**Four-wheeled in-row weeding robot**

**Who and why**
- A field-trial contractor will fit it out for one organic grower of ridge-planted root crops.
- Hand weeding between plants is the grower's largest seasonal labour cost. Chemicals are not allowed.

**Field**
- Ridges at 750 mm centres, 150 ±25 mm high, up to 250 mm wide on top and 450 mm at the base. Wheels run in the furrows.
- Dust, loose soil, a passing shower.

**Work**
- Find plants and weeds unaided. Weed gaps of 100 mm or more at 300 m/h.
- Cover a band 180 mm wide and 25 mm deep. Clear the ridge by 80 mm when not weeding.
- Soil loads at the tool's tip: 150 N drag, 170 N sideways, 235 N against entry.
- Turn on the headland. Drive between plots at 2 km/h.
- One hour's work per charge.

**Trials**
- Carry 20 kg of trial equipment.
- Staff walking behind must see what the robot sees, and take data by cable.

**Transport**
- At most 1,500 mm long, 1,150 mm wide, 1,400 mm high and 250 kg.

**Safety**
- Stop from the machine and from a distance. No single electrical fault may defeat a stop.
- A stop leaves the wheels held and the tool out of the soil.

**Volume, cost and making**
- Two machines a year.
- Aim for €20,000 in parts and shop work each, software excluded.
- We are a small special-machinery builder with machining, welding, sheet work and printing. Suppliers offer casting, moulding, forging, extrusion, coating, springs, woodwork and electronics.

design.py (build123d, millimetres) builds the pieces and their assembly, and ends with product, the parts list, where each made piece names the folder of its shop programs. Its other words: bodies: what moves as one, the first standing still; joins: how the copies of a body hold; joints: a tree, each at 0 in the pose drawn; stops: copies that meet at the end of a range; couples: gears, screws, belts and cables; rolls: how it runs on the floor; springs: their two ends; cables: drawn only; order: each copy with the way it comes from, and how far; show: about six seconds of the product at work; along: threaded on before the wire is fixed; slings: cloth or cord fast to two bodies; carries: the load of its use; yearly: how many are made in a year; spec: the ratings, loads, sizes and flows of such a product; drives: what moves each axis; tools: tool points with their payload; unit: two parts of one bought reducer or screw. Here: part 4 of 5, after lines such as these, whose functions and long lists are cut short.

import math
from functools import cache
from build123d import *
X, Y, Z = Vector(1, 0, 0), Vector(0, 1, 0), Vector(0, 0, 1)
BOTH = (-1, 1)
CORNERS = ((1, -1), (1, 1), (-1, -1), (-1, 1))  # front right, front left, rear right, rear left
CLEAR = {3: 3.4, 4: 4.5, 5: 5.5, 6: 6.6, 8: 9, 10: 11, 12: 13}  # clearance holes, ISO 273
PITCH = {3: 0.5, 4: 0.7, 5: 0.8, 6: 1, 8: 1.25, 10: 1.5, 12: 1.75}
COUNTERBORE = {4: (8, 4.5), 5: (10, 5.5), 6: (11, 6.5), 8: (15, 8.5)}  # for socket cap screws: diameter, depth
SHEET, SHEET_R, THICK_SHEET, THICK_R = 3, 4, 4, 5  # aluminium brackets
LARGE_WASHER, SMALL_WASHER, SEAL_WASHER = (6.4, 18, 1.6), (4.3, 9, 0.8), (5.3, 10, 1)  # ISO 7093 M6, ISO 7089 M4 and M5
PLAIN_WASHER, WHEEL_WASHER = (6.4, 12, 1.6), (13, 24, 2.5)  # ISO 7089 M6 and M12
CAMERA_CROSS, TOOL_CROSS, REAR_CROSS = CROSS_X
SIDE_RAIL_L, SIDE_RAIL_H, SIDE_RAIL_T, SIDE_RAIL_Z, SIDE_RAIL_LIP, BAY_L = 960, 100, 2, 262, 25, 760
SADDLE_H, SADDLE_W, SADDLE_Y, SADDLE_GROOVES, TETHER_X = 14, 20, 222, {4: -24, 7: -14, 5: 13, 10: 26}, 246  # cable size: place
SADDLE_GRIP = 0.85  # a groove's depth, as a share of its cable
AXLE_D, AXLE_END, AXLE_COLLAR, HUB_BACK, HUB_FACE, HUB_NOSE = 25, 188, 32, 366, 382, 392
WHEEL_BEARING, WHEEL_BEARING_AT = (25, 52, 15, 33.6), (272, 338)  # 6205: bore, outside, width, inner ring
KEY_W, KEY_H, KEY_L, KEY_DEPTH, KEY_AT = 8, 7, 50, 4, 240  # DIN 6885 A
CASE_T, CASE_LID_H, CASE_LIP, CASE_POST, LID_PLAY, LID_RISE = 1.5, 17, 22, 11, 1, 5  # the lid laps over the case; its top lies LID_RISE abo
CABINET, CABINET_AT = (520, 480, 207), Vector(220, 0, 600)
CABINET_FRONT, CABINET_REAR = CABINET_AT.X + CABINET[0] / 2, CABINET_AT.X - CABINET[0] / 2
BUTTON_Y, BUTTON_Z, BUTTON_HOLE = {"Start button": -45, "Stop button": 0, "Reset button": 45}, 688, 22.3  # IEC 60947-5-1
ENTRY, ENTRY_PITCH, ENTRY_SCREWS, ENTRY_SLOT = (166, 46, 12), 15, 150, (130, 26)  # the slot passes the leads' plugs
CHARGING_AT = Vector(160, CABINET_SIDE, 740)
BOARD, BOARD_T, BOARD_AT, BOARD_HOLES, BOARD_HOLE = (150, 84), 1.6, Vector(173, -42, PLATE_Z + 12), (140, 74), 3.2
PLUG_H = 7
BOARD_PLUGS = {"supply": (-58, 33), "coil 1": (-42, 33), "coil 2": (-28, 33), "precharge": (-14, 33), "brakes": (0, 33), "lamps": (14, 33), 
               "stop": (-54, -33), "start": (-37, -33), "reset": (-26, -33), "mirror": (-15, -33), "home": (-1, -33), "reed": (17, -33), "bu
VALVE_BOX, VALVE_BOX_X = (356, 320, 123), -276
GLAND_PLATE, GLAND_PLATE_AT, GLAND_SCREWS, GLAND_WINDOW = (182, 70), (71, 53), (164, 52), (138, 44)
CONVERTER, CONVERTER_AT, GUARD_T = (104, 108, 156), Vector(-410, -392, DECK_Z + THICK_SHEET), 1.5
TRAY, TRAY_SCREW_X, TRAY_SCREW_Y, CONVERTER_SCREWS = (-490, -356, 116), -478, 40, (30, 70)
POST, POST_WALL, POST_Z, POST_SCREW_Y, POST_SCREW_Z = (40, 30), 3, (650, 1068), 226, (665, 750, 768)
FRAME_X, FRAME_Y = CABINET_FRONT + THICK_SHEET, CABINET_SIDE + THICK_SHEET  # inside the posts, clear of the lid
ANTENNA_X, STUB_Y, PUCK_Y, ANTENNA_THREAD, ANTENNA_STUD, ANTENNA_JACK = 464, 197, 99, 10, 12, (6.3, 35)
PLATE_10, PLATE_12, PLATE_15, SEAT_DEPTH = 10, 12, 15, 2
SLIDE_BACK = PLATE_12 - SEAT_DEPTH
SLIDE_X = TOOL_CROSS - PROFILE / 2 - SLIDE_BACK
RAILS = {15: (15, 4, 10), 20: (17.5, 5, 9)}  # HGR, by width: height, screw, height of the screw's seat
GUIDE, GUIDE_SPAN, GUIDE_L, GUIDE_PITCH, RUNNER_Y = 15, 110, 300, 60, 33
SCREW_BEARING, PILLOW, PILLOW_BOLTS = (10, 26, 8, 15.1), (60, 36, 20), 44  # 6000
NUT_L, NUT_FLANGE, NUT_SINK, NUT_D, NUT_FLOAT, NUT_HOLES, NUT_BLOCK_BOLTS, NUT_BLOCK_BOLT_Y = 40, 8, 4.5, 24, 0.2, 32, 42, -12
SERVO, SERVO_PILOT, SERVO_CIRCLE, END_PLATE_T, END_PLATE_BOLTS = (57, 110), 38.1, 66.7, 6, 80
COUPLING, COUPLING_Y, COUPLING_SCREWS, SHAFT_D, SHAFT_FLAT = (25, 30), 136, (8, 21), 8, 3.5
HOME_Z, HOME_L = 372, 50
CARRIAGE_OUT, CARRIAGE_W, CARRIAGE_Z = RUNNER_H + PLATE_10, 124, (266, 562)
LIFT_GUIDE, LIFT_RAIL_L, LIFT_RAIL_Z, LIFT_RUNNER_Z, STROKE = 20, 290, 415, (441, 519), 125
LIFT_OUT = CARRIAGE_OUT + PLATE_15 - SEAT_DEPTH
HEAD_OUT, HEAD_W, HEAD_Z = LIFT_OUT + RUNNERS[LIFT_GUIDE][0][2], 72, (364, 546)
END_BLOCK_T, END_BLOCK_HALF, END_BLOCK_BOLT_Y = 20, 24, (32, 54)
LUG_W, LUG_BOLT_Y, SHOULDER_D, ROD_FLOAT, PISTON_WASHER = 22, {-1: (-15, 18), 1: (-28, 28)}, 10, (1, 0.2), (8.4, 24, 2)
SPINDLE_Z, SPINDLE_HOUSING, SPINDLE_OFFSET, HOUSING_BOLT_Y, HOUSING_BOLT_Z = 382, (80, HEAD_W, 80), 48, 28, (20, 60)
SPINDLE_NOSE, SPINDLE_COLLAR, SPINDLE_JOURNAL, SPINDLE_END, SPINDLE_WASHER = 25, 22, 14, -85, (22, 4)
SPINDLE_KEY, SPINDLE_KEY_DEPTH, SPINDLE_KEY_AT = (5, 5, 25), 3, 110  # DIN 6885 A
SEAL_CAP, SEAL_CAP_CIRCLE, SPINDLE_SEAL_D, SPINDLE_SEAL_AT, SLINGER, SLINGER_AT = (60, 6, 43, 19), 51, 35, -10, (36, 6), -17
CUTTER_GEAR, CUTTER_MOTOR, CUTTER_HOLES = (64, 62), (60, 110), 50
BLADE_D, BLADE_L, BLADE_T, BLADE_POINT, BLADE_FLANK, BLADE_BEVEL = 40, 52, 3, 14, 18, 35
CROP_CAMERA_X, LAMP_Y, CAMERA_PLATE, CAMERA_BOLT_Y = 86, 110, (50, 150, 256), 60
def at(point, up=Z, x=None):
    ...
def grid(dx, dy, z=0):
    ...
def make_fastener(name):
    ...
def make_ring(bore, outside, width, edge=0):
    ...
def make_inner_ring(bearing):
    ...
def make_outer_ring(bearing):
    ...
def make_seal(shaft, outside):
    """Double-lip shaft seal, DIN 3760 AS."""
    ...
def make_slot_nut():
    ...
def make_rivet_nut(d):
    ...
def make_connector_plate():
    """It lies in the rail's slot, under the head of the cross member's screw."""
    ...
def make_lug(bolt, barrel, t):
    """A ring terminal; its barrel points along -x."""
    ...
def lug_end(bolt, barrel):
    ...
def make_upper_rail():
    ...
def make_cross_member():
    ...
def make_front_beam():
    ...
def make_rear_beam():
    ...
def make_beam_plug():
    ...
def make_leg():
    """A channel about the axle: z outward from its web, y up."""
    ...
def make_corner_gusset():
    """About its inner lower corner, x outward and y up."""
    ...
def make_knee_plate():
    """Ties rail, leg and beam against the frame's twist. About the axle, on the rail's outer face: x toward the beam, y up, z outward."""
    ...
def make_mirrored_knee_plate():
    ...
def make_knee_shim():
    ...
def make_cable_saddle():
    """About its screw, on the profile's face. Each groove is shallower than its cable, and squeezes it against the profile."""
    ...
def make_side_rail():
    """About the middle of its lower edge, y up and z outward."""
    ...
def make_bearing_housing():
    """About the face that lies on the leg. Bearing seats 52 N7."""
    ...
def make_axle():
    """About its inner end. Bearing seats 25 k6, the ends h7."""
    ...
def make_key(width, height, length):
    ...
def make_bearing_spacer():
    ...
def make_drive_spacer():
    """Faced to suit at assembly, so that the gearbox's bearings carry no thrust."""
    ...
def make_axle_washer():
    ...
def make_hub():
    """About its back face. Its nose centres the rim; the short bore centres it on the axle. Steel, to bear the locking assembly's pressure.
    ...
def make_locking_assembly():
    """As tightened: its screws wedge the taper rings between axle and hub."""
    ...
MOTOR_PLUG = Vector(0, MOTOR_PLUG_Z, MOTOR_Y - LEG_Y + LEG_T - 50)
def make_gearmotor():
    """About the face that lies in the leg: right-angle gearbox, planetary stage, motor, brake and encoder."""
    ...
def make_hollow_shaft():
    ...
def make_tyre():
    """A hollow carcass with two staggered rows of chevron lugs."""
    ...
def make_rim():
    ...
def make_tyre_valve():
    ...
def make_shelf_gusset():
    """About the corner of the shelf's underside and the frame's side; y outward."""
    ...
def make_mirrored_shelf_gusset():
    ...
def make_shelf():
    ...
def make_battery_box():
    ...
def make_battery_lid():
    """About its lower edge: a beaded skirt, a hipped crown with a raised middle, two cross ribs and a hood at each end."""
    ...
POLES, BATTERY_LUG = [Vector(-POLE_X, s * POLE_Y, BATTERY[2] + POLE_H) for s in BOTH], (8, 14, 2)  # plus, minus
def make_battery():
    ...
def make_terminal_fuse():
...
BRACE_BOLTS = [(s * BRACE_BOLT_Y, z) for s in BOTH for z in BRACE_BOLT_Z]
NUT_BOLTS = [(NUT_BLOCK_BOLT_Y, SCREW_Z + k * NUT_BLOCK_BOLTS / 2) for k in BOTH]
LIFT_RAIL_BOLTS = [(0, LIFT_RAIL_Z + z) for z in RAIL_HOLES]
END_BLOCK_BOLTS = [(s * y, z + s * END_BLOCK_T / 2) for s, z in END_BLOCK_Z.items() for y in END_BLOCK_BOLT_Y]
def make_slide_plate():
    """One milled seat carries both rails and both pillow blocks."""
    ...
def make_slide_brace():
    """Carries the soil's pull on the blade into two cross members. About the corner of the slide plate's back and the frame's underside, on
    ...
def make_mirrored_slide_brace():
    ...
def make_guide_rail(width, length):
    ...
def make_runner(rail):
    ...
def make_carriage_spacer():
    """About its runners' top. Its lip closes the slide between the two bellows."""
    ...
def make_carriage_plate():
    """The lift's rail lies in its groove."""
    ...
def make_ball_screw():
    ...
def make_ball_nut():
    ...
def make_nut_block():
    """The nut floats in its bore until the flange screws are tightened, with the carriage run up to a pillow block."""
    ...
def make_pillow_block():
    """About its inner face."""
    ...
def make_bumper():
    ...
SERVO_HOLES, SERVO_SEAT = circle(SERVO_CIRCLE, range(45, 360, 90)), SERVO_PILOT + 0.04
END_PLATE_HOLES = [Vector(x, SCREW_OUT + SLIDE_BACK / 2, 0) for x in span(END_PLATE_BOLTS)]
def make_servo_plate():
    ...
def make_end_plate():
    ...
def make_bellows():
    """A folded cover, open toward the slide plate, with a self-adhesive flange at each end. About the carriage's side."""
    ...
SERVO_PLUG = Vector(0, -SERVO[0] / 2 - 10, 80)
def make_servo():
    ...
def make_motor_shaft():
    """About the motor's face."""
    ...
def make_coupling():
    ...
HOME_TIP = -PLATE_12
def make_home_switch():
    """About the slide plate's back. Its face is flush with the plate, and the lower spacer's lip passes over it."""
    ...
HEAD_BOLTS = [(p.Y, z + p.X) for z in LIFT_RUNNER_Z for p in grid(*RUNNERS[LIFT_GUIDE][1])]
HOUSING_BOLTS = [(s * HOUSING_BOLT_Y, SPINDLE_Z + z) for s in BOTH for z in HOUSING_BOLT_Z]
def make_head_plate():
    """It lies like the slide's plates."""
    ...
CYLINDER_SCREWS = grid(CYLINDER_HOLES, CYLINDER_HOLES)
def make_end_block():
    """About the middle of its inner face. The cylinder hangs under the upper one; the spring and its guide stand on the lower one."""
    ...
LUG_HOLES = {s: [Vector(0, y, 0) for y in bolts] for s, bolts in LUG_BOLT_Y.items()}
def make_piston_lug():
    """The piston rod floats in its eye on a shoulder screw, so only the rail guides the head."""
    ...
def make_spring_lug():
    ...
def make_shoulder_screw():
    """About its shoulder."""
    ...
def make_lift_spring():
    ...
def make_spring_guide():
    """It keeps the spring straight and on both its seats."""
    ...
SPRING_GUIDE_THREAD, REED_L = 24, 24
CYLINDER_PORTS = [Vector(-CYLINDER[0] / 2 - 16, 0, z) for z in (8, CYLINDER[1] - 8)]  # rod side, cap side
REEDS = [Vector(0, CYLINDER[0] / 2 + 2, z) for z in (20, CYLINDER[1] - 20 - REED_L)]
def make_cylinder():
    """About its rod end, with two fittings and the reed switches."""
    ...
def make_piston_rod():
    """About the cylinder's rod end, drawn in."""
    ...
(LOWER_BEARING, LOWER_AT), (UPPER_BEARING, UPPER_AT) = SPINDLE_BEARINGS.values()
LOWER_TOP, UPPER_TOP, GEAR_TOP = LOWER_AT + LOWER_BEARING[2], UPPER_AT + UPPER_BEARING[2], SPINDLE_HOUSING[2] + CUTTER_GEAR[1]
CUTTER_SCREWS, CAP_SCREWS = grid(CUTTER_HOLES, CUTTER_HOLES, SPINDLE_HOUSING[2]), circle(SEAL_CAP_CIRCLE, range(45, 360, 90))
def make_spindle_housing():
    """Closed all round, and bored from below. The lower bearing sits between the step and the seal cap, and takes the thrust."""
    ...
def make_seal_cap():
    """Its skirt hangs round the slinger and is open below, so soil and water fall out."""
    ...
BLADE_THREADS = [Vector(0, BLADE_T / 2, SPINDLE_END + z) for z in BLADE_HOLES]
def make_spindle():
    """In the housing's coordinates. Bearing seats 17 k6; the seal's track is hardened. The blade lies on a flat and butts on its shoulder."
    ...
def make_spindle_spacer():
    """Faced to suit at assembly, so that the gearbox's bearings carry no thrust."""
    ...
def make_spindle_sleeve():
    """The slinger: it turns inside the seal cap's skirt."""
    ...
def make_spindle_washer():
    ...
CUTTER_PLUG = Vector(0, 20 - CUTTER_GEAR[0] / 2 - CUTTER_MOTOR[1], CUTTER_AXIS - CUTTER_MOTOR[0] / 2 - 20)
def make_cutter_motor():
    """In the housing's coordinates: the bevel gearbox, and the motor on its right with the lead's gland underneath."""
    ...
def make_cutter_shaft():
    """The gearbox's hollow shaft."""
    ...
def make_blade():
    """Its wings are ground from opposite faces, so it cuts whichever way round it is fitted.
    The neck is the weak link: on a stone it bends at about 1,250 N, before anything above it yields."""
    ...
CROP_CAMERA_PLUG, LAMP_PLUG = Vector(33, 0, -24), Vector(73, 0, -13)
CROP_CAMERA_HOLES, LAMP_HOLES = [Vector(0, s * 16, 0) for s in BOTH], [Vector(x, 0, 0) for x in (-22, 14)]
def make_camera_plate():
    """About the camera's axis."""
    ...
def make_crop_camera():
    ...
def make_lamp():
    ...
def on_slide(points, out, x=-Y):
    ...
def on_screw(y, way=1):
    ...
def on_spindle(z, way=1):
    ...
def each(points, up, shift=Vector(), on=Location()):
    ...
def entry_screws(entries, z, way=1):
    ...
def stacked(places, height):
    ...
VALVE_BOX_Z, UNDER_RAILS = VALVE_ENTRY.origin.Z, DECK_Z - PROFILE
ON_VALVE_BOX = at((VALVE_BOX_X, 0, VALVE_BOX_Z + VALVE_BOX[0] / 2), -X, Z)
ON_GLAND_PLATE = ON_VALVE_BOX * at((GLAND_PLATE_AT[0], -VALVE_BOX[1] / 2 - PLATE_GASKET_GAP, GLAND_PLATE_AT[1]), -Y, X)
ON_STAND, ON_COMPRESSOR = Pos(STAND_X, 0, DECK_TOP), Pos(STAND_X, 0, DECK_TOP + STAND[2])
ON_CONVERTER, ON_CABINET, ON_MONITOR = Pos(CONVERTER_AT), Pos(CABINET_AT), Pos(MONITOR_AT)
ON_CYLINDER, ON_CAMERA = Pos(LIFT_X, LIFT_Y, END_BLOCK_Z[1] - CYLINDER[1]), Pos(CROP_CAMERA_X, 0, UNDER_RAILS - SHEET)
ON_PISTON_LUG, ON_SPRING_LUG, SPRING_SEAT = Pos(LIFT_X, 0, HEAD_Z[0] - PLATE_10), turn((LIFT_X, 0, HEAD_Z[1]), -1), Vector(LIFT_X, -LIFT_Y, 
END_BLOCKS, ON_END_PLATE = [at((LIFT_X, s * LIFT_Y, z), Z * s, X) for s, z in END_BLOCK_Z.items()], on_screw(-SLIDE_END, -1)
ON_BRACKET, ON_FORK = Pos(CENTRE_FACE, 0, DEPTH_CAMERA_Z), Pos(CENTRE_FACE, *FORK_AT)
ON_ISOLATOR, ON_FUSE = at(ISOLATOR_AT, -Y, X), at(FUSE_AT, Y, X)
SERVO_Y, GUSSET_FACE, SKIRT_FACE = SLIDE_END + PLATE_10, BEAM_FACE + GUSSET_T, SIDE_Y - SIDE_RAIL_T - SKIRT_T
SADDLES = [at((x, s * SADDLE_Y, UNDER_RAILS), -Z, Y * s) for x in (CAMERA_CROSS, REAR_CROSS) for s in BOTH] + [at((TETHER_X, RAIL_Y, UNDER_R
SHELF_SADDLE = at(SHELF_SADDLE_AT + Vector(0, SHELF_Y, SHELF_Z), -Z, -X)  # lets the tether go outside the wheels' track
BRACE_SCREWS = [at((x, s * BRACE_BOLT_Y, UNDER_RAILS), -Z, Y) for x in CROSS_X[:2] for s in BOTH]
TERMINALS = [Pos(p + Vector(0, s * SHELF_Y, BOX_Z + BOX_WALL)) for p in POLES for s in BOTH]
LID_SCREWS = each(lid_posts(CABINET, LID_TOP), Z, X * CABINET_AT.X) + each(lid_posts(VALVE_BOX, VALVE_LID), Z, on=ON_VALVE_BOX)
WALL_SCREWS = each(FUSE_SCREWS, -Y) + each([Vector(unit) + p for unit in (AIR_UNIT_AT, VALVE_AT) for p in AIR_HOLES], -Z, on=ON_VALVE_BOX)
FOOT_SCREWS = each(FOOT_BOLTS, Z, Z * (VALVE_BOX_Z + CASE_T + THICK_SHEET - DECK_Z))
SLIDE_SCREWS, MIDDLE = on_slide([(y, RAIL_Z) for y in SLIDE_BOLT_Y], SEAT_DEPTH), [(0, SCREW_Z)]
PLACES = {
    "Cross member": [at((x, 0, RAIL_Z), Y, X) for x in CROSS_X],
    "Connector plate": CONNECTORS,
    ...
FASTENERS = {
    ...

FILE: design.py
    "Pump screw": ("ISO4762 M6x12", each(PUMP_SCREWS, Z, Z * 4, ON_COMPRESSOR)),
    "Base clinch nut": ("CLINCH M5", entry_screws([VALVE_ENTRY], -CASE_T, -1)),
    "Valve box clinch nut": ("CLINCH M5", each(GLAND_NUTS, Y, on=ON_VALVE_BOX)),
    "Valve box screw": ("ISO4017 M6x25", stacked(FOOT_SCREWS, LARGE_WASHER[2])),
    "Valve box nut": ("ISO7040 M6", each(FOOT_BOLTS[2:], -Z)),
    "Valve entry screw": ("ISO7380 M5x16", entry_screws([VALVE_ENTRY], ENTRY[2])),
    "Gland plate screw": ("ISO7380 M5x10", each(grid(*GLAND_SCREWS, 2 * CASE_T), Z, on=ON_GLAND_PLATE)),
    "Valve screw": ("ISO7380 M4x10", stacked(WALL_SCREWS[4:], SMALL_WASHER[2])),
    "Valve box standoff": ("STANDOFF M5x5", each(lid_posts(VALVE_BOX, VALVE_BOX[2] - CASE_T), Z, on=ON_VALVE_BOX)),
    "Valve box lid screw": ("ISO7380 M5x8", stacked(LID_SCREWS[8:], SEAL_WASHER[2])),
    "Converter screw": ("ISO7380 M5x12", each(CONVERTER_HOLES, -Z, Z * -THICK_SHEET, ON_CONVERTER)),
    "Guard screw": ("ISO7380 M4x8", [p for s in BOTH for p in each(GUARD_SCREWS[s], X * s, X * s * GUARD_T, ON_CONVERTER)]),
    "Tray screw": ("ISO7380 M6x16", each([(TRAY_SCREW_X, CONVERTER_AT.Y + s * TRAY_SCREW_Y, CONVERTER_AT.Z) for s in BOTH], Z)),
    "Slide screw": ("ISO4762 M6x25", stacked(SLIDE_SCREWS, PLAIN_WASHER[2])),
    "Brace plate screw": ("ISO4762 M5x12", each([(SLIDE_X + SLIDE_BACK + THICK_SHEET, y, z) for y, z in BRACE_BOLTS], X)),
    "Brace screw": ("ISO7380 M6x16", stacked(BRACE_SCREWS, THICK_SHEET)),
    "Guide rail screw": ("ISO4762 M4x20", on_slide(GUIDE_BOLTS, RAILS[GUIDE][2])),
    "Pillow screw": ("ISO4762 M5x40", on_slide(PILLOW_HOLES, PILLOW[1] - COUNTERBORE[5][1])),
    "Ball nut screw": ("ISO4762 M4x12", each([(s * NUT_HOLES / 2, 0, NUT_L / 2 - NUT_SINK) for s in BOTH], Z, on=on_screw(0))),
    "Runner screw": ("ISO4762 M4x25", on_slide(RUNNER_BOLTS, CARRIAGE_OUT + PLATE_15 - COUNTERBORE[4][1])),
    "Nut block screw": ("ISO4762 M5x16", on_slide(NUT_BOLTS, LIFT_OUT - COUNTERBORE[5][1])),
    "Servo plate screw": ("ISO4762 M5x20", each(END_PLATE_HOLES, Z, on=on_screw(SERVO_Y))),
    "End plate screw": ("ISO4762 M5x16", each(END_PLATE_HOLES, Z, Z * END_PLATE_T, ON_END_PLATE)),
    "Servo screw": ("ISO4762 M4x14", each(SERVO_HOLES, Z, Z * 5, on_screw(SERVO_Y))),
    "Set screw": ("ISO4026 M4x8", [on_screw(COUPLING_Y) * at((0, -SHAFT_FLAT - 8, z), -Y) for z in COUPLING_SCREWS]),
    "Lift rail screw": ("ISO4762 M5x20", on_slide(LIFT_RAIL_BOLTS, LIFT_OUT + RAILS[LIFT_GUIDE][2])),
    "End block screw": ("ISO4762 M6x25", each([(SLIDE_X - CARRIAGE_OUT, y, z) for y, z in END_BLOCK_BOLTS], X)),
    "Head plate screw": ("ISO4762 M5x12", on_slide(HEAD_BOLTS, HEAD_OUT + PLATE_12 - COUNTERBORE[5][1])),
    "Cylinder screw": ("ISO4762 M6x25", each(CYLINDER_SCREWS, Z, Z * (END_BLOCK_T - COUNTERBORE[6][1]), END_BLOCKS[1])),
    "Spring guide screw": ("ISO4762 M6x35", [END_BLOCKS[0] * Pos(0, 0, END_BLOCK_T - COUNTERBORE[6][1])]),
    "Piston lug screw": ("ISO4762 M6x20", each(LUG_HOLES[-1], -Z, on=ON_PISTON_LUG)),
    "Spring lug screw": ("ISO4762 M6x20", each(LUG_HOLES[1], Z, Z * PLATE_10, ON_SPRING_LUG)),
    "Height screw": ("ISO4762 M6x90", on_slide(HOUSING_BOLTS, HEAD_OUT + PLATE_12 + SPINDLE_HOUSING[0])),
    "Seal cap screw": ("ISO4762 M4x14", each(CAP_SCREWS, -Z, on=on_spindle(-SEAL_CAP[1]))),
    "Cutter motor screw": ("ISO4762 M5x70", each(CUTTER_SCREWS, Z, on=on_spindle(CUTTER_GEAR[1]))),
    "Spindle screw": ("ISO4762 M5x16", [on_spindle(GEAR_TOP + 1 + SPINDLE_WASHER[1])]),
    "Blade screw": ("ISO4762 M5x12", each(BLADE_THREADS, -Y, Y * -BLADE_T, on_spindle(0))),
    "Camera plate screw": ("ISO7380 M6x12", each([(CAMERA_CROSS, s * CAMERA_BOLT_Y, ON_CAMERA.position.Z) for s in BOTH], -Z)),
    "Camera screw": ("ISO7380 M4x10", each(CROP_CAMERA_HOLES + [p + Y * s * LAMP_Y for s in BOTH for p in LAMP_HOLES], Z, Z * SHEET, ON_CAMERA)),
}
PLACES.update({name: places for name, (_, places) in FASTENERS.items()})


def copies(name, shape=None):
    return [place * (shape or make_fastener(FASTENERS[name][0])) for place in PLACES[name]]


# Cables and hoses
# The heavy leads are single cores; in the lighter ones plus, minus and signal cores lie in one round cable. Most cable ties are left out

BLACK, RED, GREY, BLUE, WHITE = "black rubber", "#d8283c rubber", "#8c8c94 rubber", "#1e6fd0 plastic", "#e4e4e8 rubber"


def lead(d, finish, *route, r=None):
    """A cable along a route of corners, each rounded to r or as far as its legs allow. A body's name holds for the corners after it."""
    corners, body = [], "frame"
    for step in route:
        if isinstance(step, str):
            body = step
        else:
            corners.append((body, Vector(step)))
    legs = [b - a for (_, a), (_, b) in zip(corners, corners[1:])]
    halves = [0, *(math.tan(math.radians(a.get_angle(b) / 2)) for a, b in zip(legs, legs[1:])), 0]
    through = [(*corners[0], legs[0])]
    for k in range(1, len(legs)):
        cut = halves[k] * min(r or 4 * d, *(legs[j].length / (halves[j] + halves[j + 1] + 1e-9) for j in (k - 1, k)))
        through += [(corners[k][0], corners[k][1] + leg.normalized() * cut * s, leg) for leg, s in zip(legs[k - 1:], BOTH)]
    through.append((*corners[-1], legs[-1]))
    kept = [point for k, point in enumerate(through) if k == 0 or (point[1] - through[k - 1][1]).length > 0.5]
    return {"d": d, "finish": finish, "through": [[body, [round(v, 2) for v in p], [round(v, 4) for v in way.normalized()]] for body, p, way in kept]}


def socket(name, k, copy=0):
    return spot(unit_places(name)[copy], unit_terminals(name)[k][1])


def plug(name):
    return BOARD_AT + Vector(*BOARD_PLUGS[name], BOARD_T + PLUG_H)


def spot(place, point):
    return (place * Pos(point)).position


def port(entry, k, out=0):
    """On the axis of a cable entry's grommet k, so far outside the wall."""
    return entry.from_local_coords(((k - 3.5) * ENTRY_PITCH, 0, out))


def level(point, z):
    return Vector(point.X, point.Y, z)


def drop(point, z):
    return level(point, z), point


def jumper(d, finish, start, end, z):
    return lead(d, finish, start, level(start, z), *drop(end, z))


def under_floor(start, z, side, k, low):
    """From a socket, over the units at height z, and down through the cabinet's floor."""
    hole = port(FLOOR_ENTRIES[side > 0], k)
    return start, level(start, z), level(hole, z), level(hole, low)


def from_side(k, z, end, out=22):
    """In through the cabinet's right wall, and over the units to a socket."""
    inside = port(SIDE_ENTRY, k, -21)
    return port(SIDE_ENTRY, k, out), port(SIDE_ENTRY, k, -CASE_T), inside, level(inside, z), *drop(end, z)


def coil(plane, r, turns, rise, start=0):
    """Spare cable in loose turns."""
    return [plane.from_local_coords(Vector(r * (1.08 + 0.1 * math.sin(0.6 * k)), 0, rise * k / 8).rotate(Axis.Z, start + 45 * k)) for k in range(round(8 * turns) + 1)]


def pole(side, k, out=0):
    """Behind the lug on a battery's plus (k = -1) or minus pole."""
    return spot(TERMINALS[k + 1 + (side > 0)], lug_end(*BATTERY_LUG[:2])) - X * out


def wheel_lead(k):
    (sx, sy), end = CORNERS[k], spot(PLACES["Gearmotor"][k], MOTOR_PLUG)
    start = under_floor(socket("Wheel driver", 5 + (sy > 0), int(sx > 0)), 745 + 10 * sy, sy, 7 if sx > 0 else 0, 500 if sx > 0 else 440)
    along_rail = [(170, sy * 284, RAIL_LIP_Z + 4.5), (-200, sy * 284, RAIL_LIP_Z + 4.5)] if sx < 0 else [(270, sy * 205, 420)]
    spare = coil(Plane((sx * 300, sy * 276, RAIL_LIP_Z + 62), x_dir=X * sx, z_dir=Y * -sx), 48, 1.25, 12 * sx * sy, -90)
    return lead(9, GREY, *start, *along_rail, *spare, (sx * 340, sy * 190, 480), (sx * 380, sy * 145, end.Z), (end.X, sy * 145, end.Z), end, r=45)


def antenna_lead(k, end):
    start, x, wall = Vector(ANTENNA_X, ANTENNA_Y[k], POST_Z[1] - ANTENNA_JACK[1]), 438 - 3 * k, -FRAME_Y - 1
    low = start.Z - 14 - 3 * k
    return lead(2.8, BLACK, start, level(start, low), (x, -214, low), (x, wall, low - 40), (x, wall, 660 - 3 * k), (x - 40, -262, 640 - 3 * k),
                port(SIDE_ENTRY, 7 - k, 32) + Vector(20, 0, -12), *from_side(7 - k, 700 + 4 * k, end, 32))


def rearward(start, z, side, k, d):
    """Down through the cabinet's floor, then under the cross members through both saddles of that side."""
    y, low = side * (SADDLE_Y + SADDLE_GROOVES[d]), UNDER_RAILS - SADDLE_GRIP * d / 2
    return *under_floor(start, z, side, k, low), (CAMERA_CROSS + 40, y, low), (REAR_CROSS - SADDLE_W, y, low), (REAR_CROSS - 82, y, low)


def two_cores(d, plus, minus, name, z, copy=0):
    """From two studs of the fuse block to a driver's."""
    return [jumper(d, finish, socket("Fuse block", stud), socket(name, k, copy), z + (d + 2) * k) for k, (finish, stud) in enumerate(((RED, plus), (BLACK, minus)))]


RAIL_LIP_Z = SIDE_RAIL_Z + SIDE_RAIL_H
ISOLATOR_IN, ISOLATOR_OUT = (spot(ON_ISOLATOR, p) for p in ISOLATOR_POLES)
FUSE_OUT, FUSE_IN = (spot(ON_FUSE, p) for p in FUSE_POLES)
START_REAR, STOP_REAR, RESET_REAR = (p - X * BUTTON_DEPTH for p in BUTTONS)
CHARGING_REAR, FAN_END = CHARGING_AT - Y * BUTTON_DEPTH, spot(ON_VENTS["Filter fan"], FAN_PLUG)
INVERTER_PLUS, INVERTER_MINUS, INVERTER_OUT = (spot(ON_STAND, p) for p in INVERTER_PORTS)
CONVERTER_IN, CONVERTER_OUT, CONVERTER_MONITOR = (spot(ON_CONVERTER, p) for p in CONVERTER_PORTS)
MONITOR_VIDEO, MONITOR_POWER = (spot(ON_MONITOR, p) for p in MONITOR_PORTS)
AIR_IN, AIR_OUT, DUMP_COIL, AIR_SENSOR = (spot(PLACES["Air unit"][0], p) for p in AIR_UNIT_PORTS)
VALVE_IN, VALVE_UP, VALVE_DOWN, VALVE_COIL = (spot(PLACES["Lift valve"][0], p) for p in VALVE_PORTS)
ROD_SIDE, CAP_SIDE = ([spot(ON_CYLINDER, p - X * out) for out in (55, 0)] for p in CYLINDER_PORTS)
REED_END = [spot(ON_CYLINDER, REEDS[1] + Vector(0, out, REED_L / 2)) for out in (60, 2.5)]
REED_LINK = [spot(ON_CYLINDER, p) for p in (REEDS[0] + Z * REED_L, REEDS[1])]
SERVO_END, CUTTER_END = spot(on_screw(SERVO_Y), SERVO_PLUG), spot(on_spindle(0), CUTTER_PLUG)
HOME_END, CROP_END = spot(PLACES["Home switch"][0], Z * (HOME_TIP + HOME_L)), spot(ON_CAMERA, CROP_CAMERA_PLUG)
LAMP_ENDS = [spot(place, LAMP_PLUG) for place in PLACES["Lamp"]]
DEPTH_END = spot(ON_BRACKET, DEPTH_CAMERA_PLUG)
RADIO_END, GROMMET_AT = spot(PLACES["Radio stop"][0], RADIO_PLUG), spot(ON_GLAND_PLATE, PLATE_GROMMET)
HOSE_START, SWITCH_IN = spot(ON_COMPRESSOR, COUPLER_TIP), spot(ON_COMPRESSOR, SWITCH_PORT)
EXHAUSTS, SILENCERS = [spot(PLACES["Lift valve"][0], p) for p in EXHAUST_PORTS], [spot(place, Z * -SILENCER_STEM) for place in PLACES["Silencer"]]
EARTH_START, EARTH_END = spot(ON_STAND, INVERTER_EARTH), spot(PLACES["Earth lug"][0], lug_end(*EARTH_LUG[:2]))
TETHER_GRIP, TETHER_EXIT = (spot(saddle, (SADDLE_GROOVES[7], 0, SADDLE_GRIP * 7 / 2)) for saddle in (SADDLES[4], SHELF_SADDLE))
OVER_BLOCK, COIL_R = REAR_ENTRY.origin.Z, 80
BUS = [("Computer", 2), ("Cutter driver", 3), ("Cutter driver", 2), ("Servo driver", 2), ("Servo driver", 1), ("Wheel driver", 2), ("Wheel driver", 3), ("Wheel driver", 2, 1)]
ANTENNA_SOCKETS = [("Router", 2), ("Satellite receiver", 1), ("Satellite receiver", 2), ("Satellite receiver", 3), ("Router", 3)]

POWER = [
    # battery plus with its terminal fuse, isolator, main fuse, both contactors, fuse block; 35 mm2
    lead(12, RED, pole(-1, -1), pole(-1, -1, 175), (-318, -410, 665), (-255, -350, 712), (-90, -250, OVER_BLOCK),
         *(port(REAR_ENTRY, 0, out) for out in (55, ENTRY[2], -2, -50)), ISOLATOR_IN + Y * 50, ISOLATOR_IN, r=60),
    lead(12, RED, ISOLATOR_OUT, ISOLATOR_OUT + Y * 42, FUSE_IN + Y * 70, FUSE_IN),
    lead(12, RED, FUSE_OUT, FUSE_OUT + Y * 58, *drop(socket("Contactor", 0), 748)),
    jumper(12, RED, socket("Contactor", 1), socket("Contactor", 0, 1), 730),
    jumper(12, RED, socket("Contactor", 1, 1), socket("Fuse block", 1), 745),
    lead(12, RED, FUSE_OUT, FUSE_OUT + Y * 90, *drop(socket("Fuse block", 0), FUSE_OUT.Z)),
    *(jumper(4, RED, socket("Precharge relay", k), socket("Contactor", k, 1), 708) for k in (0, 1)),
    # the link between the batteries, and battery minus
    lead(12, RED, pole(-1, 1), pole(-1, 1, 115), (-230, -300, 672), (-62, -262, 672), (-62, -150, 790), (-72, -10, 858), (-72, 95, 815), (-72, 160, 895),
         (-72, 235, 850), (-90, 270, 700), (-240, 295, 670), pole(1, -1, 125), pole(1, -1), r=60),
    lead(12, BLACK, pole(1, 1), pole(1, 1, 155), (-270, 340, 690), (-100, 280, 720), (-86, 235, 838), (-86, 160, 882), (-86, 95, 803), (-92, 20, 845),
         *drop(port(REAR_ENTRY, 2, 54), 800), port(REAR_ENTRY, 2, ENTRY[2]), *drop(socket("Fuse block", 9), OVER_BLOCK), r=60),
    lead(9, RED, CHARGING_REAR, CHARGING_REAR - Y * 70, *drop(socket("Fuse block", 15), CHARGING_AT.Z)),  # 2 x 4 mm2
    # inverter on 25 mm2, pressure switch, compressor
    *(lead(10, finish, start, start - Y * out, (x, start.Y - out, start.Z), (x, -90, z), level(port(REAR_ENTRY, k, CABINET_REAR - x + 6), z) - Y * 30,
           port(REAR_ENTRY, k, CABINET_REAR - x + 6), port(REAR_ENTRY, k, -10), *drop(socket("Fuse block", stud), OVER_BLOCK + 14 * (finish == RED)))
      for finish, start, k, stud, out, x, z in ((RED, INVERTER_PLUS, 3, 2, 62, -82, 660), (BLACK, INVERTER_MINUS, 4, 10, 74, -94, 650))),
    lead(7, BLACK, INVERTER_OUT, INVERTER_OUT - Y * 110, (-335, -305, 745), (-217, -318, 839), (-150, -298, 932), SWITCH_IN + Vector(16, -45, -10),
         SWITCH_IN - Y * 20, SWITCH_IN, r=60),
    lead(6, BLACK, *(spot(ON_COMPRESSOR, (10, y, 280)) for y in (-136.5, -100))),
    lead(4, "#9ab82a rubber", EARTH_START, EARTH_START - Y * 24, EARTH_END - Y * 18, EARTH_END),
    # 12 V converter, computer, monitor
    lead(7, RED, CONVERTER_IN, CONVERTER_IN + Y * 60, (-300, -262, 590), (-72, -262, 578), (-72, -100, 578), *drop(port(REAR_ENTRY, 5, 40), 578),
         port(REAR_ENTRY, 5, -20), *drop(socket("Fuse block", 14), OVER_BLOCK)),
    lead(6, WHITE, CONVERTER_OUT, CONVERTER_OUT + Y * 80, (-300, -252, 590), (-82, -252, 578), (-82, -100, 578), *drop(port(REAR_ENTRY, 6, 48), 578),
         port(REAR_ENTRY, 6, -40), (60, 0, 760), *drop(socket("Computer", 0), 760)),
    lead(7, BLACK, CONVERTER_MONITOR, CONVERTER_MONITOR + Y * 90, (-330, -236, 700), (-200, -300, 720), (-104, -290, 760),
         *coil(Plane((-102, -200, 845), x_dir=Y, z_dir=-X), COIL_R, 2.25, -8, 180), (-60, -100, 900), (20, -60, 816), (200, -120, 816), (300, -150, 842),
         *drop(MONITOR_POWER + X * 45, 860), MONITOR_POWER, r=COIL_R),
    # fuse block to the wheel drivers on 10 mm2 and the cutter driver on 6 mm2; twin leads to the servo driver (2.5 mm2), the board and the 5 V converter
    *two_cores(7, 4, 12, "Wheel driver", 698), *two_cores(7, 5, 13, "Wheel driver", 716, 1), *two_cores(6, 3, 11, "Cutter driver", 726),
    jumper(8, RED, socket("Fuse block", 7), socket("Servo driver", 0), 688),
    jumper(6, RED, socket("Fuse block", 6), plug("supply"), 680),
    jumper(5, RED, socket("Fuse block", 8), socket("Logic converter", 0), 752),
    jumper(4, RED, socket("Logic converter", 1), socket("Router", 0), 680),
]
SIGNALS = [
    # CAN bus, board link, receiver, router
    *(jumper(4, GREY, socket(*a), socket(*b), socket(*a).Z + 19) for a, b in zip(BUS[::2], BUS[1::2])),
    jumper(4, GREY, plug("bus"), socket("Computer", 1), 696),
    jumper(4, GREY, socket("Satellite receiver", 0), socket("Computer", 3), 692),
    jumper(5, GREY, socket("Router", 1), socket("Computer", 4), 730),
    # contactor coils and mirror contacts, precharge, brakes, fan, buttons, both channels of the stop loop
    *(jumper(4, BLACK, plug(f"coil {k + 1}"), socket("Contactor", 2, k), 704 + 8 * k) for k in (0, 1)),
    *(jumper(4, GREY, plug("mirror") + X * 2 * s, socket("Contactor", 3, int(s > 0)), 698) for s in BOTH),
    jumper(4, BLACK, plug("precharge"), socket("Precharge relay", 2), 680),
    *(jumper(5, BLACK, plug("brakes") + X * 2 * s, socket("Wheel driver", 4, int(s > 0)), 730) for s in BOTH),
    lead(4, BLACK, FAN_END, FAN_END - Y * 30, level(FAN_END - Y * 30, 708), *drop(plug("fan"), 708)),
    *(lead(4, GREY, start, start - X * 16, level(start - X * 16, z), *drop(plug(name), z)) for start, name, z in ((START_REAR, "start", 740), (RESET_REAR, "reset", 734))),
    lead(6, GREY, STOP_REAR, STOP_REAR - X * 28, level(STOP_REAR - X * 28, 775), *drop(socket("Safety relay", 1), 775)),
    lead(6, GREY, socket("Safety relay", 0), level(socket("Safety relay", 0), 757), (390, -11, 757), (390, -11, BUTTON_Z), *drop(plug("stop"), BUTTON_Z)),
    jumper(3, RED, socket("Logic converter", 0) + X * 4.5, socket("Safety relay", 2), 757),  # the safety relay's supply
    lead(5, RED, STOP_REAR, *under_floor(STOP_REAR - X * 16, 750, -1, 6, CABINET_AT.Z - ENTRY[2]), port(FLOOR_ENTRIES[0], 6, 27), (300, -275, 576), (225, -285, 580), (235, -280, 672),
         (285, -275, 600), RADIO_END - X * 32, RADIO_END, r=25),
    # antennas, depth camera, monitor
    *(antenna_lead(k, socket(*end)) for k, end in enumerate(ANTENNA_SOCKETS)),
    lead(4, BLACK, DEPTH_END, DEPTH_END - Y * 45, (539, -66, 795), (519, -116, 755), (498, -215, 790), (498, -260, 790), (400, -254, 780), (330, -278, 690),
         port(SIDE_ENTRY, 2, 48) + X * 30, *from_side(2, 725, socket("Computer", 6), 48), r=30),
    lead(6, BLACK, MONITOR_VIDEO, MONITOR_VIDEO + X * 40, (350, -150, 880), (318, -254, 828), (300, -256, 740), (270, -290, 640), (215, -330, 665), (120, -335, 682),
         *coil(Plane((-20, -398, 675), x_dir=Y, z_dir=Z), COIL_R, 3.75, 5.5), (80, -300, 700), port(SIDE_ENTRY, 0, 55) - X * 35,
         *from_side(0, 735, socket("Computer", 8), 50), r=COIL_R),
    # data tether
    lead(7, BLACK, *under_floor(socket("Computer", 5), 770, 1, 6, CABINET_AT.Z - ENTRY[2]), level(port(FLOOR_ENTRIES[1], 6), TETHER_GRIP.Z),
         *(TETHER_GRIP + Y * y for y in (-70, -20, 20, 70)), *(level(p, 330) for p in (TETHER_GRIP + Y * 70, TETHER_EXIT - Y * 130)),
         *(TETHER_EXIT + Y * y for y in (-70, -20, 20, 70)), (590, 480, 240), (666, 600, 155), (832, 719, 40), (1087, 747, 3.5), (1200, 710, 3.5), r=200),
    # pressure sensor
    lead(3, RED, AIR_SENSOR, level(AIR_SENSOR, GROMMET_AT.Z + 22), GROMMET_AT + Y * 30, GROMMET_AT, GROMMET_AT - Y * 40, (-318, -262, 890), (-336, -318, 830),
         (-305, -300, 715), (-150, -270, 690), (-56, -230, 690), *(port(REAR_ENTRY, 1, out) for out in (24, ENTRY[2], -25)), (30, -20, 780),
         *drop(plug("valves") + X * 6, 780), r=50),
]
DRIVES = [
    *(wheel_lead(k) for k in range(4)),
    # slide servo, home switch, cutter motor, reed switches; the last two are drag-chain cable, and hang in loops that follow slide and lift
    lead(7, GREY, *under_floor(socket("Servo driver", 3), 735, 1, 1, 460), (60, 240, 400), (-135, 240, 400), SERVO_END - X * 45, SERVO_END),
    lead(4, GREY, *under_floor(plug("home"), 752, -1, 2, HOME_Z), HOME_END + Vector(24, -140, 0), HOME_END + X * 24, HOME_END),
    lead(10, GREY, *rearward(socket("Cutter driver", 4), 725, -1, 1, 10), (-372, -215, 235), "tool head", *drop(CUTTER_END, 315), r=75),
    lead(4, GREY, *rearward(plug("reed"), 762, 1, 2, 4), (-330, 120, 400), (-200, 215, 430), "carriage", *REED_END, r=40),
    lead(3, GREY, "carriage", *REED_LINK),
    # crop camera, lamps, dump and lift valves
    lead(6, GREY, *under_floor(socket("Computer", 7), 783, 1, 5, CROP_END.Z), CROP_END + X * 60, CROP_END),
    *(lead(5, BLACK, *under_floor(plug("lamps") + X * 2 * s, 768, s, 3, end.Z), end + X * 30, end) for s, end in zip(BOTH, LAMP_ENDS)),
    *(lead(5, BLACK, *rearward(plug("valves") + X * (3 * s - 3), 776, s, 4, 5), level(port(VALVE_ENTRY, k), UNDER_RAILS - 10),
           port(VALVE_ENTRY, k, -50), *drop(end, 670)) for s, k, end in ((-1, 2, DUMP_COIL), (1, 7, VALVE_COIL))),
]
HOSES = [
    # pump, tank, filter-regulator, lift valve, cylinder
    lead(8, "copper", *(spot(ON_COMPRESSOR, p) for p in ((-26, PUMP_Y, 328), (-66, PUMP_Y, 328), (-66, PUMP_Y - 30, 215), (-60, -60, 198), (0, -90, 198), (0, MANIFOLD_Y + 10, 198)))),
    lead(4, "copper", *(spot(ON_COMPRESSOR, p) for p in ((26, MANIFOLD_Y, MANIFOLD_Z[1]), (26, MANIFOLD_Y, 198), (10, MANIFOLD_Y, 198)))),  # unloader: the pump starts against no pressure
    lead(8, BLUE, HOSE_START, HOSE_START - Y * 45, (-278, -348, 930), (-335, -330, 843), *((-338, -318, z) for z in (747, 520, 470)),
         *(port(VALVE_ENTRY, 0, out) for out in (107, ENTRY[2], -2, -50)), *drop(AIR_IN - Y * 28, 690), AIR_IN, r=120),
    lead(8, BLUE, AIR_OUT, *drop(VALVE_IN, AIR_OUT.Z)),
    *(lead(8, BLUE, start, level(start, 665), port(VALVE_ENTRY, k, -45), level(port(VALVE_ENTRY, k), low), (-290, 190, low), "carriage", *ends, r=60)
      for start, k, low, ends in ((VALVE_UP, 5, 390, ROD_SIDE), (VALVE_DOWN, 6, 470, CAP_SIDE))),
    # the lift valve's exhausts leave the sealed box
    *(jumper(8, BLUE, start, end, start.Z + 34) for start, end in zip(EXHAUSTS, SILENCERS)),
]
CABLES = POWER + SIGNALS + DRIVES + HOSES


if __name__ == "__main__":
    assembly = Compound(children=[
        *copies("Cross member", make_cross_member()),  # Cross member
        *copies("Connector plate", make_connector_plate()),  # Connector plate
        *copies("Upper rail", make_upper_rail()),  # Upper rail
        *copies("Front beam", make_front_beam()),  # Front beam
        *copies("Rear beam", make_rear_beam()),  # Rear beam
        *copies("Beam plug", make_beam_plug()),  # Beam plug
        *copies("Rail slot nut", make_slot_nut()),  # Rail slot nut
        *copies("Cross slot nut", make_slot_nut()),  # Cross slot nut
        *copies("Leg rivet nut", make_rivet_nut(8)),  # Leg rivet nut
        *copies("Gusset rivet nut", make_rivet_nut(8)),  # Gusset rivet nut
        *copies("Knee rivet nut", make_rivet_nut(8)),  # Knee rivet nut
        *copies("Deck rivet nut", make_rivet_nut(6)),  # Deck rivet nut
        *copies("Skirt rivet nut", make_rivet_nut(5)),  # Skirt rivet nut
        *copies("Top rivet nut", make_rivet_nut(6)),  # Top rivet nut
        *copies("Leg", make_leg()),  # Leg
        *copies("Corner gusset", make_corner_gusset()),  # Corner gusset
        *copies("Knee shim", make_knee_shim()),  # Knee shim
        *copies("Knee plate", make_knee_plate()),  # Knee plate
        *copies("Mirrored knee plate", make_mirrored_knee_plate()),  # Mirrored knee plate
        *copies("Cable saddle", make_cable_saddle()),  # Cable saddle
        *copies("Saddle washer", make_ring(*LARGE_WASHER)),  # Saddle washer
        *copies("Side rail", make_side_rail()),  # Side rail
        *copies("Bearing housing", make_bearing_housing()),  # Bearing housing
        *copies("Wheel bearing inner ring", make_inner_ring(WHEEL_BEARING)),  # Wheel bearing inner ring
        *copies("Wheel bearing outer ring", make_outer_ring(WHEEL_BEARING)),  # Wheel bearing outer ring
        *copies("Bearing spacer", make_bearing_spacer()),  # Bearing spacer

        *copies("Wheel seal", make_seal(AXLE_COLLAR, WHEEL_BEARING[1])),  # Wheel seal
        *copies("Axle", make_axle()),  # Axle
        *copies("Drive spacer", make_drive_spacer()),  # Drive spacer
        *copies("Key", make_key(KEY_W, KEY_H, KEY_L)),  # Key
        *copies("Gearmotor", make_gearmotor()),  # Gearmotor
        *copies("Gearmotor hollow shaft", make_hollow_shaft()),  # Gearmotor hollow shaft
        *copies("Axle washer", make_axle_washer()),  # Axle washer
        *copies("Hub", make_hub()),  # Hub
        *copies("Locking assembly", make_locking_assembly()),  # Locking assembly
        *copies("Rim", make_rim()),  # Rim
        *copies("Wheel washer", make_ring(*WHEEL_WASHER)),  # Wheel washer
        *copies("Tyre valve", make_tyre_valve()),  # Tyre valve
        *copies("Tyre", make_tyre()),  # Tyre
        *copies("Shelf gusset", make_shelf_gusset()),  # Shelf gusset
        *copies("Mirrored shelf gusset", make_mirrored_shelf_gusset()),  # Mirrored shelf gusset
        *copies("Shelf", make_shelf()),  # Shelf
        *copies("Battery box", make_battery_box()),  # Battery box
        *copies("Battery", make_battery()),  # Battery
        *copies("Terminal fuse", make_terminal_fuse()),  # Terminal fuse
        *copies("Battery lug", make_lug(*BATTERY_LUG)),  # Battery lug
        *copies("Hold-down bar", make_hold_down_bar()),  # Hold-down bar
        *copies("Battery lid", make_battery_lid()),  # Battery lid
        *copies("Skirt batten", make_skirt_batten()),  # Skirt batten
        *copies("Outer skirt", make_outer_skirt()),  # Outer skirt
        *copies("Middle skirt", make_middle_skirt()),  # Middle skirt
        *copies("Skirt clamp", make_skirt_clamp()),  # Skirt clamp
        *copies("Rear skirt", make_rear_skirt()),  # Rear skirt
        *copies("Side skirt", make_side_skirt()),  # Side skirt
        *copies("Side strip", make_side_strip()),  # Side strip
        *copies("Bearer", make_bearer()),  # Bearer
        *copies("Bearer sleeve", make_bearer_sleeve()),  # Bearer sleeve
        *copies("Large washer", make_ring(*LARGE_WASHER)),  # Large washer
        *copies("Cabinet", make_cabinet()),  # Cabinet
        *copies("Cabinet front", make_cabinet_front()),  # Cabinet front
        *copies("Cabinet rear", make_cabinet_rear()),  # Cabinet rear
        *copies("Side cable entry", make_cable_entry("Side cable entry")),  # Side cable entry
        *copies("Side cable entry clasp", make_cable_entry("Side cable entry", clasp=True)),  # Side cable entry clasp
        *copies("Rear cable entry", make_cable_entry("Rear cable entry")),  # Rear cable entry
        *copies("Rear cable entry clasp", make_cable_entry("Rear cable entry", clasp=True)),  # Rear cable entry clasp
        *copies("Right cable entry", make_cable_entry("Right cable entry")),  # Right cable entry
        *copies("Right cable entry clasp", make_cable_entry("Right cable entry", clasp=True)),  # Right cable entry clasp
        *copies("Left cable entry", make_cable_entry("Left cable entry")),  # Left cable entry
        *copies("Left cable entry clasp", make_cable_entry("Left cable entry", clasp=True)),  # Left cable entry clasp
        *copies("Valve cable entry", make_cable_entry("Valve cable entry")),  # Valve cable entry
        *copies("Filter fan", make_vent(fan=True)),  # Filter fan
        *copies("Exit filter", make_vent(fan=False)),  # Exit filter
        *copies("Charging socket", make_button_body(36, 22)),  # Charging socket
        *copies("Mounting plate", make_mounting_plate()),  # Mounting plate
        *copies("Controller board", make_controller_board()),  # Controller board
        *copies("Contactor", make_unit("Contactor")),  # Contactor
        *copies("Precharge relay", make_unit("Precharge relay")),  # Precharge relay
        *copies("Fuse block", make_unit("Fuse block")),  # Fuse block
        *copies("Wheel driver", make_unit("Wheel driver")),  # Wheel driver
        *copies("Servo driver", make_unit("Servo driver")),  # Servo driver
        *copies("Cutter driver", make_unit("Cutter driver")),  # Cutter driver
        *copies("Logic converter", make_unit("Logic converter")),  # Logic converter
        *copies("Satellite receiver", make_unit("Satellite receiver")),  # Satellite receiver
        *copies("Router", make_unit("Router")),  # Router
        *copies("Computer", make_unit("Computer")),  # Computer
        *copies("Safety relay", make_unit("Safety relay")),  # Safety relay
        *copies("Isolator", make_isolator()),  # Isolator
        *copies("Isolator knob", make_isolator_knob()),  # Isolator knob
        *copies("Main fuse", make_fuse_holder()),  # Main fuse
        *copies("Start button", make_button_body()),  # Start button
        *copies("Start button cap", make_button_cap(26, 6)),  # Start button cap
        *copies("Stop button", make_button_body(32)),  # Stop button
        *copies("Stop button cap", make_button_cap(36, 18)),  # Stop button cap
        *copies("Reset button", make_button_body()),  # Reset button
        *copies("Reset button cap", make_button_cap(26, 6)),  # Reset button cap
        *copies("Button nut", make_button_nut()),  # Button nut
        *copies("Cabinet gasket", make_cabinet_gasket()),  # Cabinet gasket
        *copies("Cabinet lid", make_cabinet_lid()),  # Cabinet lid
        *copies("Lid washer", make_ring(*SEAL_WASHER)),  # Lid washer
        *copies("Wall washer", make_ring(*SMALL_WASHER)),  # Wall washer
        *copies("Monitor plate", make_monitor_plate()),  # Monitor plate
        *copies("Monitor", make_monitor()),  # Monitor
        *copies("Screen", make_screen()),  # Screen
        *copies("Post bar", make_post_bar()),  # Post bar
        *copies("Right post", make_right_post()),  # Right post
        *copies("Left post", make_left_post()),  # Left post
        *copies("Antenna rivet nut", make_rivet_nut(ANTENNA_THREAD)),  # Antenna rivet nut
        *copies("Post rivet nut", make_rivet_nut(4)),  # Post rivet nut
        *copies("Crossbar", make_crossbar()),  # Crossbar
        *copies("Brim rivet nut", make_rivet_nut(5)),  # Brim rivet nut
        *copies("Brim spacer", make_ring(CLEAR[5], 12, THICK_SHEET)),  # Brim spacer
        *copies("Centre post", make_centre_post()),  # Centre post
        *copies("Stub antenna", make_antenna(25, 58, 1)),  # Stub antenna
        *copies("Satellite antenna", make_antenna(78, 22, 8)),  # Satellite antenna
        *copies("Correction antenna", make_antenna(62, 17, 4)),  # Correction antenna
        *copies("Camera bracket", make_camera_bracket()),  # Camera bracket
        *copies("Depth camera", make_depth_camera()),  # Depth camera
        *copies("Camera fork", make_camera_fork()),  # Camera fork
        *copies("Cable flap", make_cable_flap()),  # Cable flap
        *copies("Corner strap", make_corner_strap()),  # Corner strap
        *copies("Radio stop", make_radio_stop()),  # Radio stop
        *copies("Front band", make_front_band()),  # Front band
        *copies("Side band", make_side_band()),  # Side band
        *copies("Deck", make_deck()),  # Deck
        *copies("Earth washer", make_ring(*EARTH_WASHER)),  # Earth washer
        *copies("Earth lug", make_lug(*EARTH_LUG)),  # Earth lug
        *copies("Foot bar", make_foot_bar()),  # Foot bar
        *copies("Valve box", make_valve_box()),  # Valve box
        *copies("Valve box base", make_valve_box_base()),  # Valve box base
        *copies("Valve box roof", make_valve_box_roof()),  # Valve box roof
        *copies("Air unit", make_air_unit()),  # Air unit
        *copies("Lift valve", make_lift_valve()),  # Lift valve
        *copies("Silencer", make_silencer()),  # Silencer
        *copies("Gland plate gasket", make_gland_plate_gasket()),  # Gland plate gasket
        *copies("Gland plate", make_gland_plate()),  # Gland plate
        *copies("Gland plate rim", make_gland_plate_rim()),  # Gland plate rim
        *copies("Plate grommet", make_grommet()),  # Plate grommet
        *copies("Valve box gasket", make_valve_box_gasket()),  # Valve box gasket
        *copies("Valve box lid", make_valve_box_lid()),  # Valve box lid
        *copies("Keyboard mat", make_keyboard_mat()),  # Keyboard mat
        *copies("Keyboard", make_keyboard()),  # Keyboard
        *copies("Inverter", make_inverter()),  # Inverter
        *copies("Compressor stand", make_compressor_stand()),  # Compressor stand
        *copies("Air tank", make_air_tank()),  # Air tank
        *copies("Pump", make_pump()),  # Pump
        *copies("Manifold", make_manifold()),  # Manifold
        *copies("Pressure switch", make_pressure_switch()),  # Pressure switch
        *copies("Regulator", make_regulator()),  # Regulator
        *copies("Air coupler", make_air_coupler()),  # Air coupler
        *copies("Converter tray", make_converter_tray()),  # Converter tray
        *copies("Converter", make_converter()),  # Converter
        *copies("Converter guard", make_converter_guard()),  # Converter guard
        *copies("Film hood", make_film_hood()),  # Film hood
        *copies("Mouse", make_mouse()),  # Mouse
        *copies("Slide plate", make_slide_plate()),  # Slide plate
        *copies("Slide washer", make_ring(*PLAIN_WASHER)),  # Slide washer
        *copies("Slide brace", make_slide_brace()),  # Slide brace
        *copies("Mirrored slide brace", make_mirrored_slide_brace()),  # Mirrored slide brace
        *copies("Guide rail", make_guide_rail(GUIDE, GUIDE_L)),  # Guide rail
        *copies("Runner", make_runner(GUIDE)),  # Runner
        *copies("Carriage spacer", make_carriage_spacer()),  # Carriage spacer
        *copies("Carriage plate", make_carriage_plate()),  # Carriage plate
        *copies("Ball screw", make_ball_screw()),  # Ball screw
        *copies("Ball nut", make_ball_nut()),  # Ball nut
        *copies("Nut block", make_nut_block()),  # Nut block
        *copies("Pillow block", make_pillow_block()),  # Pillow block
        *copies("Screw bearing inner ring", make_inner_ring(SCREW_BEARING)),  # Screw bearing inner ring
        *copies("Screw bearing outer ring", make_outer_ring(SCREW_BEARING)),  # Screw bearing outer ring
        *copies("Bumper", make_bumper()),  # Bumper
        *copies("Servo plate", make_servo_plate()),  # Servo plate
        *copies("Servo", make_servo()),  # Servo
        *copies("Servo shaft", make_motor_shaft()),  # Servo shaft
        *copies("Coupling", make_coupling()),  # Coupling
        *copies("End plate", make_end_plate()),  # End plate
        *copies("Home switch", make_home_switch()),  # Home switch
        *copies("Bellows", make_bellows()),  # Bellows
        *copies("Lift rail", make_guide_rail(LIFT_GUIDE, LIFT_RAIL_L)),  # Lift rail
        *copies("Lift runner", make_runner(LIFT_GUIDE)),  # Lift runner
        *copies("End block", make_end_block()),  # End block
        *copies("Head plate", make_head_plate()),  # Head plate
        *copies("Cylinder", make_cylinder()),  # Cylinder
        *copies("Piston rod", make_piston_rod()),  # Piston rod
        *copies("Piston washer", make_ring(*PISTON_WASHER)),  # Piston washer
        *copies("Piston lug", make_piston_lug()),  # Piston lug
        *copies("Piston screw", make_shoulder_screw()),  # Piston screw
        *copies("Spring guide", make_spring_guide()),  # Spring guide
        *copies("Lift spring", make_lift_spring()),  # Lift spring
        *copies("Spring lug", make_spring_lug()),  # Spring lug
        *copies("Spindle housing", make_spindle_housing()),  # Spindle housing
        *copies("Seal cap", make_seal_cap()),  # Seal cap
        *copies("Spindle", make_spindle()),  # Spindle
        *copies("Cutter motor", make_cutter_motor()),  # Cutter motor
        *copies("Cutter motor shaft", make_cutter_shaft()),  # Cutter motor shaft
        *copies("Lower spindle bearing inner ring", make_inner_ring(LOWER_BEARING)),  # Lower spindle bearing inner ring
        *copies("Lower spindle bearing outer ring", make_outer_ring(LOWER_BEARING)),  # Lower spindle bearing outer ring
        *copies("Upper spindle bearing inner ring", make_inner_ring(UPPER_BEARING)),  # Upper spindle bearing inner ring
        *copies("Upper spindle bearing outer ring", make_outer_ring(UPPER_BEARING)),  # Upper spindle bearing outer ring
        *copies("Spindle spacer", make_spindle_spacer()),  # Spindle spacer
        *copies("Spindle seal", make_seal(SPINDLE_COLLAR, SPINDLE_SEAL_D)),  # Spindle seal
        *copies("Spindle sleeve", make_spindle_sleeve()),  # Spindle sleeve
        *copies("Spindle key", make_key(*SPINDLE_KEY)),  # Spindle key
        *copies("Spindle washer", make_spindle_washer()),  # Spindle washer
        *copies("Blade", make_blade()),  # Blade
        *copies("Camera plate", make_camera_plate()),  # Camera plate
        *copies("Crop camera", make_crop_camera()),  # Crop camera
        *copies("Lamp", make_lamp()),  # Lamp
        *copies("Cross screw"),  # Cross screw
        *copies("Rail screw"),  # Rail screw
        *copies("Leg screw"),  # Leg screw
        *copies("Gusset bolt"),  # Gusset bolt
        *copies("Gusset screw"),  # Gusset screw
        *copies("Gusset nut"),  # Gusset nut
        *copies("Knee rail screw"),  # Knee rail screw
        *copies("Knee beam bolt"),  # Knee beam bolt
        *copies("Knee leg screw"),  # Knee leg screw
        *copies("Knee nut"),  # Knee nut
        *copies("Saddle screw"),  # Saddle screw
        *copies("Side rail screw"),  # Side rail screw
        *copies("Side rail nut"),  # Side rail nut
        *copies("Housing screw"),  # Housing screw
        *copies("Axle screw"),  # Axle screw
        *copies("Wheel stud"),  # Wheel stud
        *copies("Wheel nut"),  # Wheel nut
        *copies("Shelf top bolt"),  # Shelf top bolt
        *copies("Shelf foot bolt"),  # Shelf foot bolt
        *copies("Shelf foot nut"),  # Shelf foot nut
        *copies("Shelf screw"),  # Shelf screw
        *copies("Shelf saddle screw"),  # Shelf saddle screw
        *copies("Hold-down rod"),  # Hold-down rod
        *copies("Hold-down nut"),  # Hold-down nut
        *copies("Terminal bolt"),  # Terminal bolt
        *copies("Front skirt screw"),  # Front skirt screw
        *copies("Rear skirt screw"),  # Rear skirt screw
        *copies("Side skirt screw"),  # Side skirt screw
        *copies("Side skirt nut"),  # Side skirt nut
        *copies("Cabinet screw"),  # Cabinet screw
        *copies("Cabinet clinch nut"),  # Cabinet clinch nut
        *copies("Rear clinch nut"),  # Rear clinch nut
        *copies("Entry screw"),  # Entry screw
        *copies("Plate standoff"),  # Plate standoff
        *copies("Plate screw"),  # Plate screw
        *copies("Board standoff"),  # Board standoff
        *copies("Board screw"),  # Board screw
        *copies("Unit screw"),  # Unit screw
        *copies("Isolator screw"),  # Isolator screw
        *copies("Vent screw"),  # Vent screw
        *copies("Fuse screw"),  # Fuse screw
        *copies("Lid standoff"),  # Lid standoff
        *copies("Lid screw"),  # Lid screw
        *copies("Monitor screw"),  # Monitor screw
        *copies("Monitor foot screw"),  # Monitor foot screw
        *copies("Post screw"),  # Post screw
        *copies("Post nut"),  # Post nut
        *copies("Brim top screw"),  # Brim top screw
        *copies("Brim foot screw"),  # Brim foot screw
        *copies("Brim nut"),  # Brim nut
        *copies("Bracket screw"),  # Bracket screw
        *copies("Depth camera screw"),  # Depth camera screw
        *copies("Deck screw"),  # Deck screw
        *copies("Earth stud"),  # Earth stud
        *copies("Earth nut"),  # Earth nut
        *copies("Deck clinch nut"),  # Deck clinch nut
        *copies("Inverter screw"),  # Inverter screw
        *copies("Stand clinch nut"),  # Stand clinch nut
        *copies("Stand screw"),  # Stand screw
        *copies("Tank screw"),  # Tank screw
        *copies("Pump screw"),  # Pump screw
        *copies("Base clinch nut"),  # Base clinch nut
        *copies("Valve box clinch nut"),  # Valve box clinch nut
        *copies("Valve box screw"),  # Valve box screw
        *copies("Valve box nut"),  # Valve box nut
        *copies("Valve entry screw"),  # Valve entry screw
        *copies("Gland plate screw"),  # Gland plate screw
        *copies("Valve screw"),  # Valve screw
        *copies("Valve box standoff"),  # Valve box standoff
        *copies("Valve box lid screw"),  # Valve box lid screw
        *copies("Converter screw"),  # Converter screw
        *copies("Guard screw"),  # Guard screw
        *copies("Tray screw"),  # Tray screw
        *copies("Slide screw"),  # Slide screw
        *copies("Brace plate screw"),  # Brace plate screw
        *copies("Brace screw"),  # Brace screw
        *copies("Guide rail screw"),  # Guide rail screw
        *copies("Pillow screw"),  # Pillow screw
        *copies("Ball nut screw"),  # Ball nut screw
        *copies("Runner screw"),  # Runner screw
        *copies("Nut block screw"),  # Nut block screw
        *copies("Servo plate screw"),  # Servo plate screw
        *copies("Servo screw"),  # Servo screw
        *copies("Set screw"),  # Set screw
        *copies("End plate screw"),  # End plate screw
        *copies("Lift rail screw"),  # Lift rail screw
        *copies("End block screw"),  # End block screw
        *copies("Head plate screw"),  # Head plate screw
        *copies("Cylinder screw"),  # Cylinder screw
        *copies("Spring guide screw"),  # Spring guide screw
        *copies("Piston lug screw"),  # Piston lug screw
        *copies("Spring lug screw"),  # Spring lug screw
        *copies("Height screw"),  # Height screw
        *copies("Seal cap screw"),  # Seal cap screw
        *copies("Cutter motor screw"),  # Cutter motor screw
        *copies("Spindle screw"),  # Spindle screw
        *copies("Blade screw"),  # Blade screw
        *copies("Camera plate screw"),  # Camera plate screw
        *copies("Camera screw"),  # Camera screw
    ])


# The product

def every(*names):
    return [f"{name}-{k + 1}" for name in names for k in range(len(PLACES[name]))]


def share(k, *names):
    """The copies that belong to wheel k."""
    return [copy for name in names for n in [len(PLACES[name]) // 4] for copy in every(name)[k * n:(k + 1) * n]]


def put(copies, way=None, travel=40):
    copies = [copies] if isinstance(copies, str) else copies
    return {"put": copies, "from": [round(v, 3) for v in way], "travel": travel} if way else {"put": copies}


def fit(*names, travel=30):
    """Steps that bring copies in against their own z (along it, if travel is negative), one step for each direction."""
    steps = []
    for name in names:
        ways = {}
        for copy, place in zip(every(name), PLACES[name]):
            ways.setdefault(tuple(round(v * math.copysign(1, travel)) for v in place.z_axis.direction), []).append(copy)
        steps += [put(some, way, abs(travel)) for way, some in ways.items()]
    return steps


def round_corner(copies, *moves):
    """A step whose way out is several straight moves."""
    return {"put": copies, "path": [list(move) for move in moves]}


def past_lips(copies, first, last):
    """Pairs of a right and a left copy, which come in round a case's side lips."""
    return [round_corner(copies[k::2], first, Y * -40 * s, last) for k, s in enumerate(BOTH)]


def group(name, way, travel, *steps):
    return [{"group": name, "steps": list(steps)}, put("@" + name, way, travel)]


def wheel_steps(k):
    out, (inner, outer) = Y * CORNERS[k][1], zip(share(k, "Wheel bearing inner ring"), share(k, "Wheel bearing outer ring"))
    return [
        *group(f"axle {k + 1}", out, 130, put(share(k, "Bearing housing")), put(list(inner), -out), put(share(k, "Bearing spacer"), out, 90), put(list(outer), out),
               put(share(k, "Wheel seal"), out), put(share(k, "Axle"), out, 190), put(share(k, "Drive spacer"), -out, 100), put(share(k, "Key"), Z)),
        put(share(k, "Gearmotor", "Gearmotor hollow shaft"), -out, 120), put(share(k, "Housing screw"), out), put(share(k, "Axle washer"), -out), put(share(k, "Axle screw"), -out),
        *group(f"hub {k + 1}", out, 50, put(share(k, "Hub")), put(share(k, "Wheel stud"), -out, 60)),
        put(share(k, "Locking assembly"), out), put(share(k, "Rim", "Tyre", "Tyre valve"), out, 120), put(share(k, "Wheel washer"), out), put(share(k, "Wheel nut"), out)]


def made(material, finish):
    return {"material": material, "finish": finish}


def bought(name, finish, material, grams, threads=None, **more):
    return {"bought": name, "finish": finish, "material": material, "grams": grams, **({"threads": threads} if threads else {}), **more}


def threads(points, way, d, depth, male=False, pitch=None):
    return [{"male": male, "d": d, "pitch": pitch or PITCH[d], "from": list(Vector(p)), "to": list(Vector(p) + way * depth)} for p in points]


def pipe_threads(male, *female):
    return [t for name in (male, *female) if name for t in threads(NIPPLES[name][:1], NIPPLES[name][1], NIPPLE_D, NIPPLE_L + 2 * (name != male), name == male, NIPPLE_PITCH)]


def pairs(first, second, how):
    second = every(second) if isinstance(second, str) else second
    first = every(first) if isinstance(first, str) else first
    return [[a, second[k * len(second) // len(first)], how] for k, a in enumerate(first)]
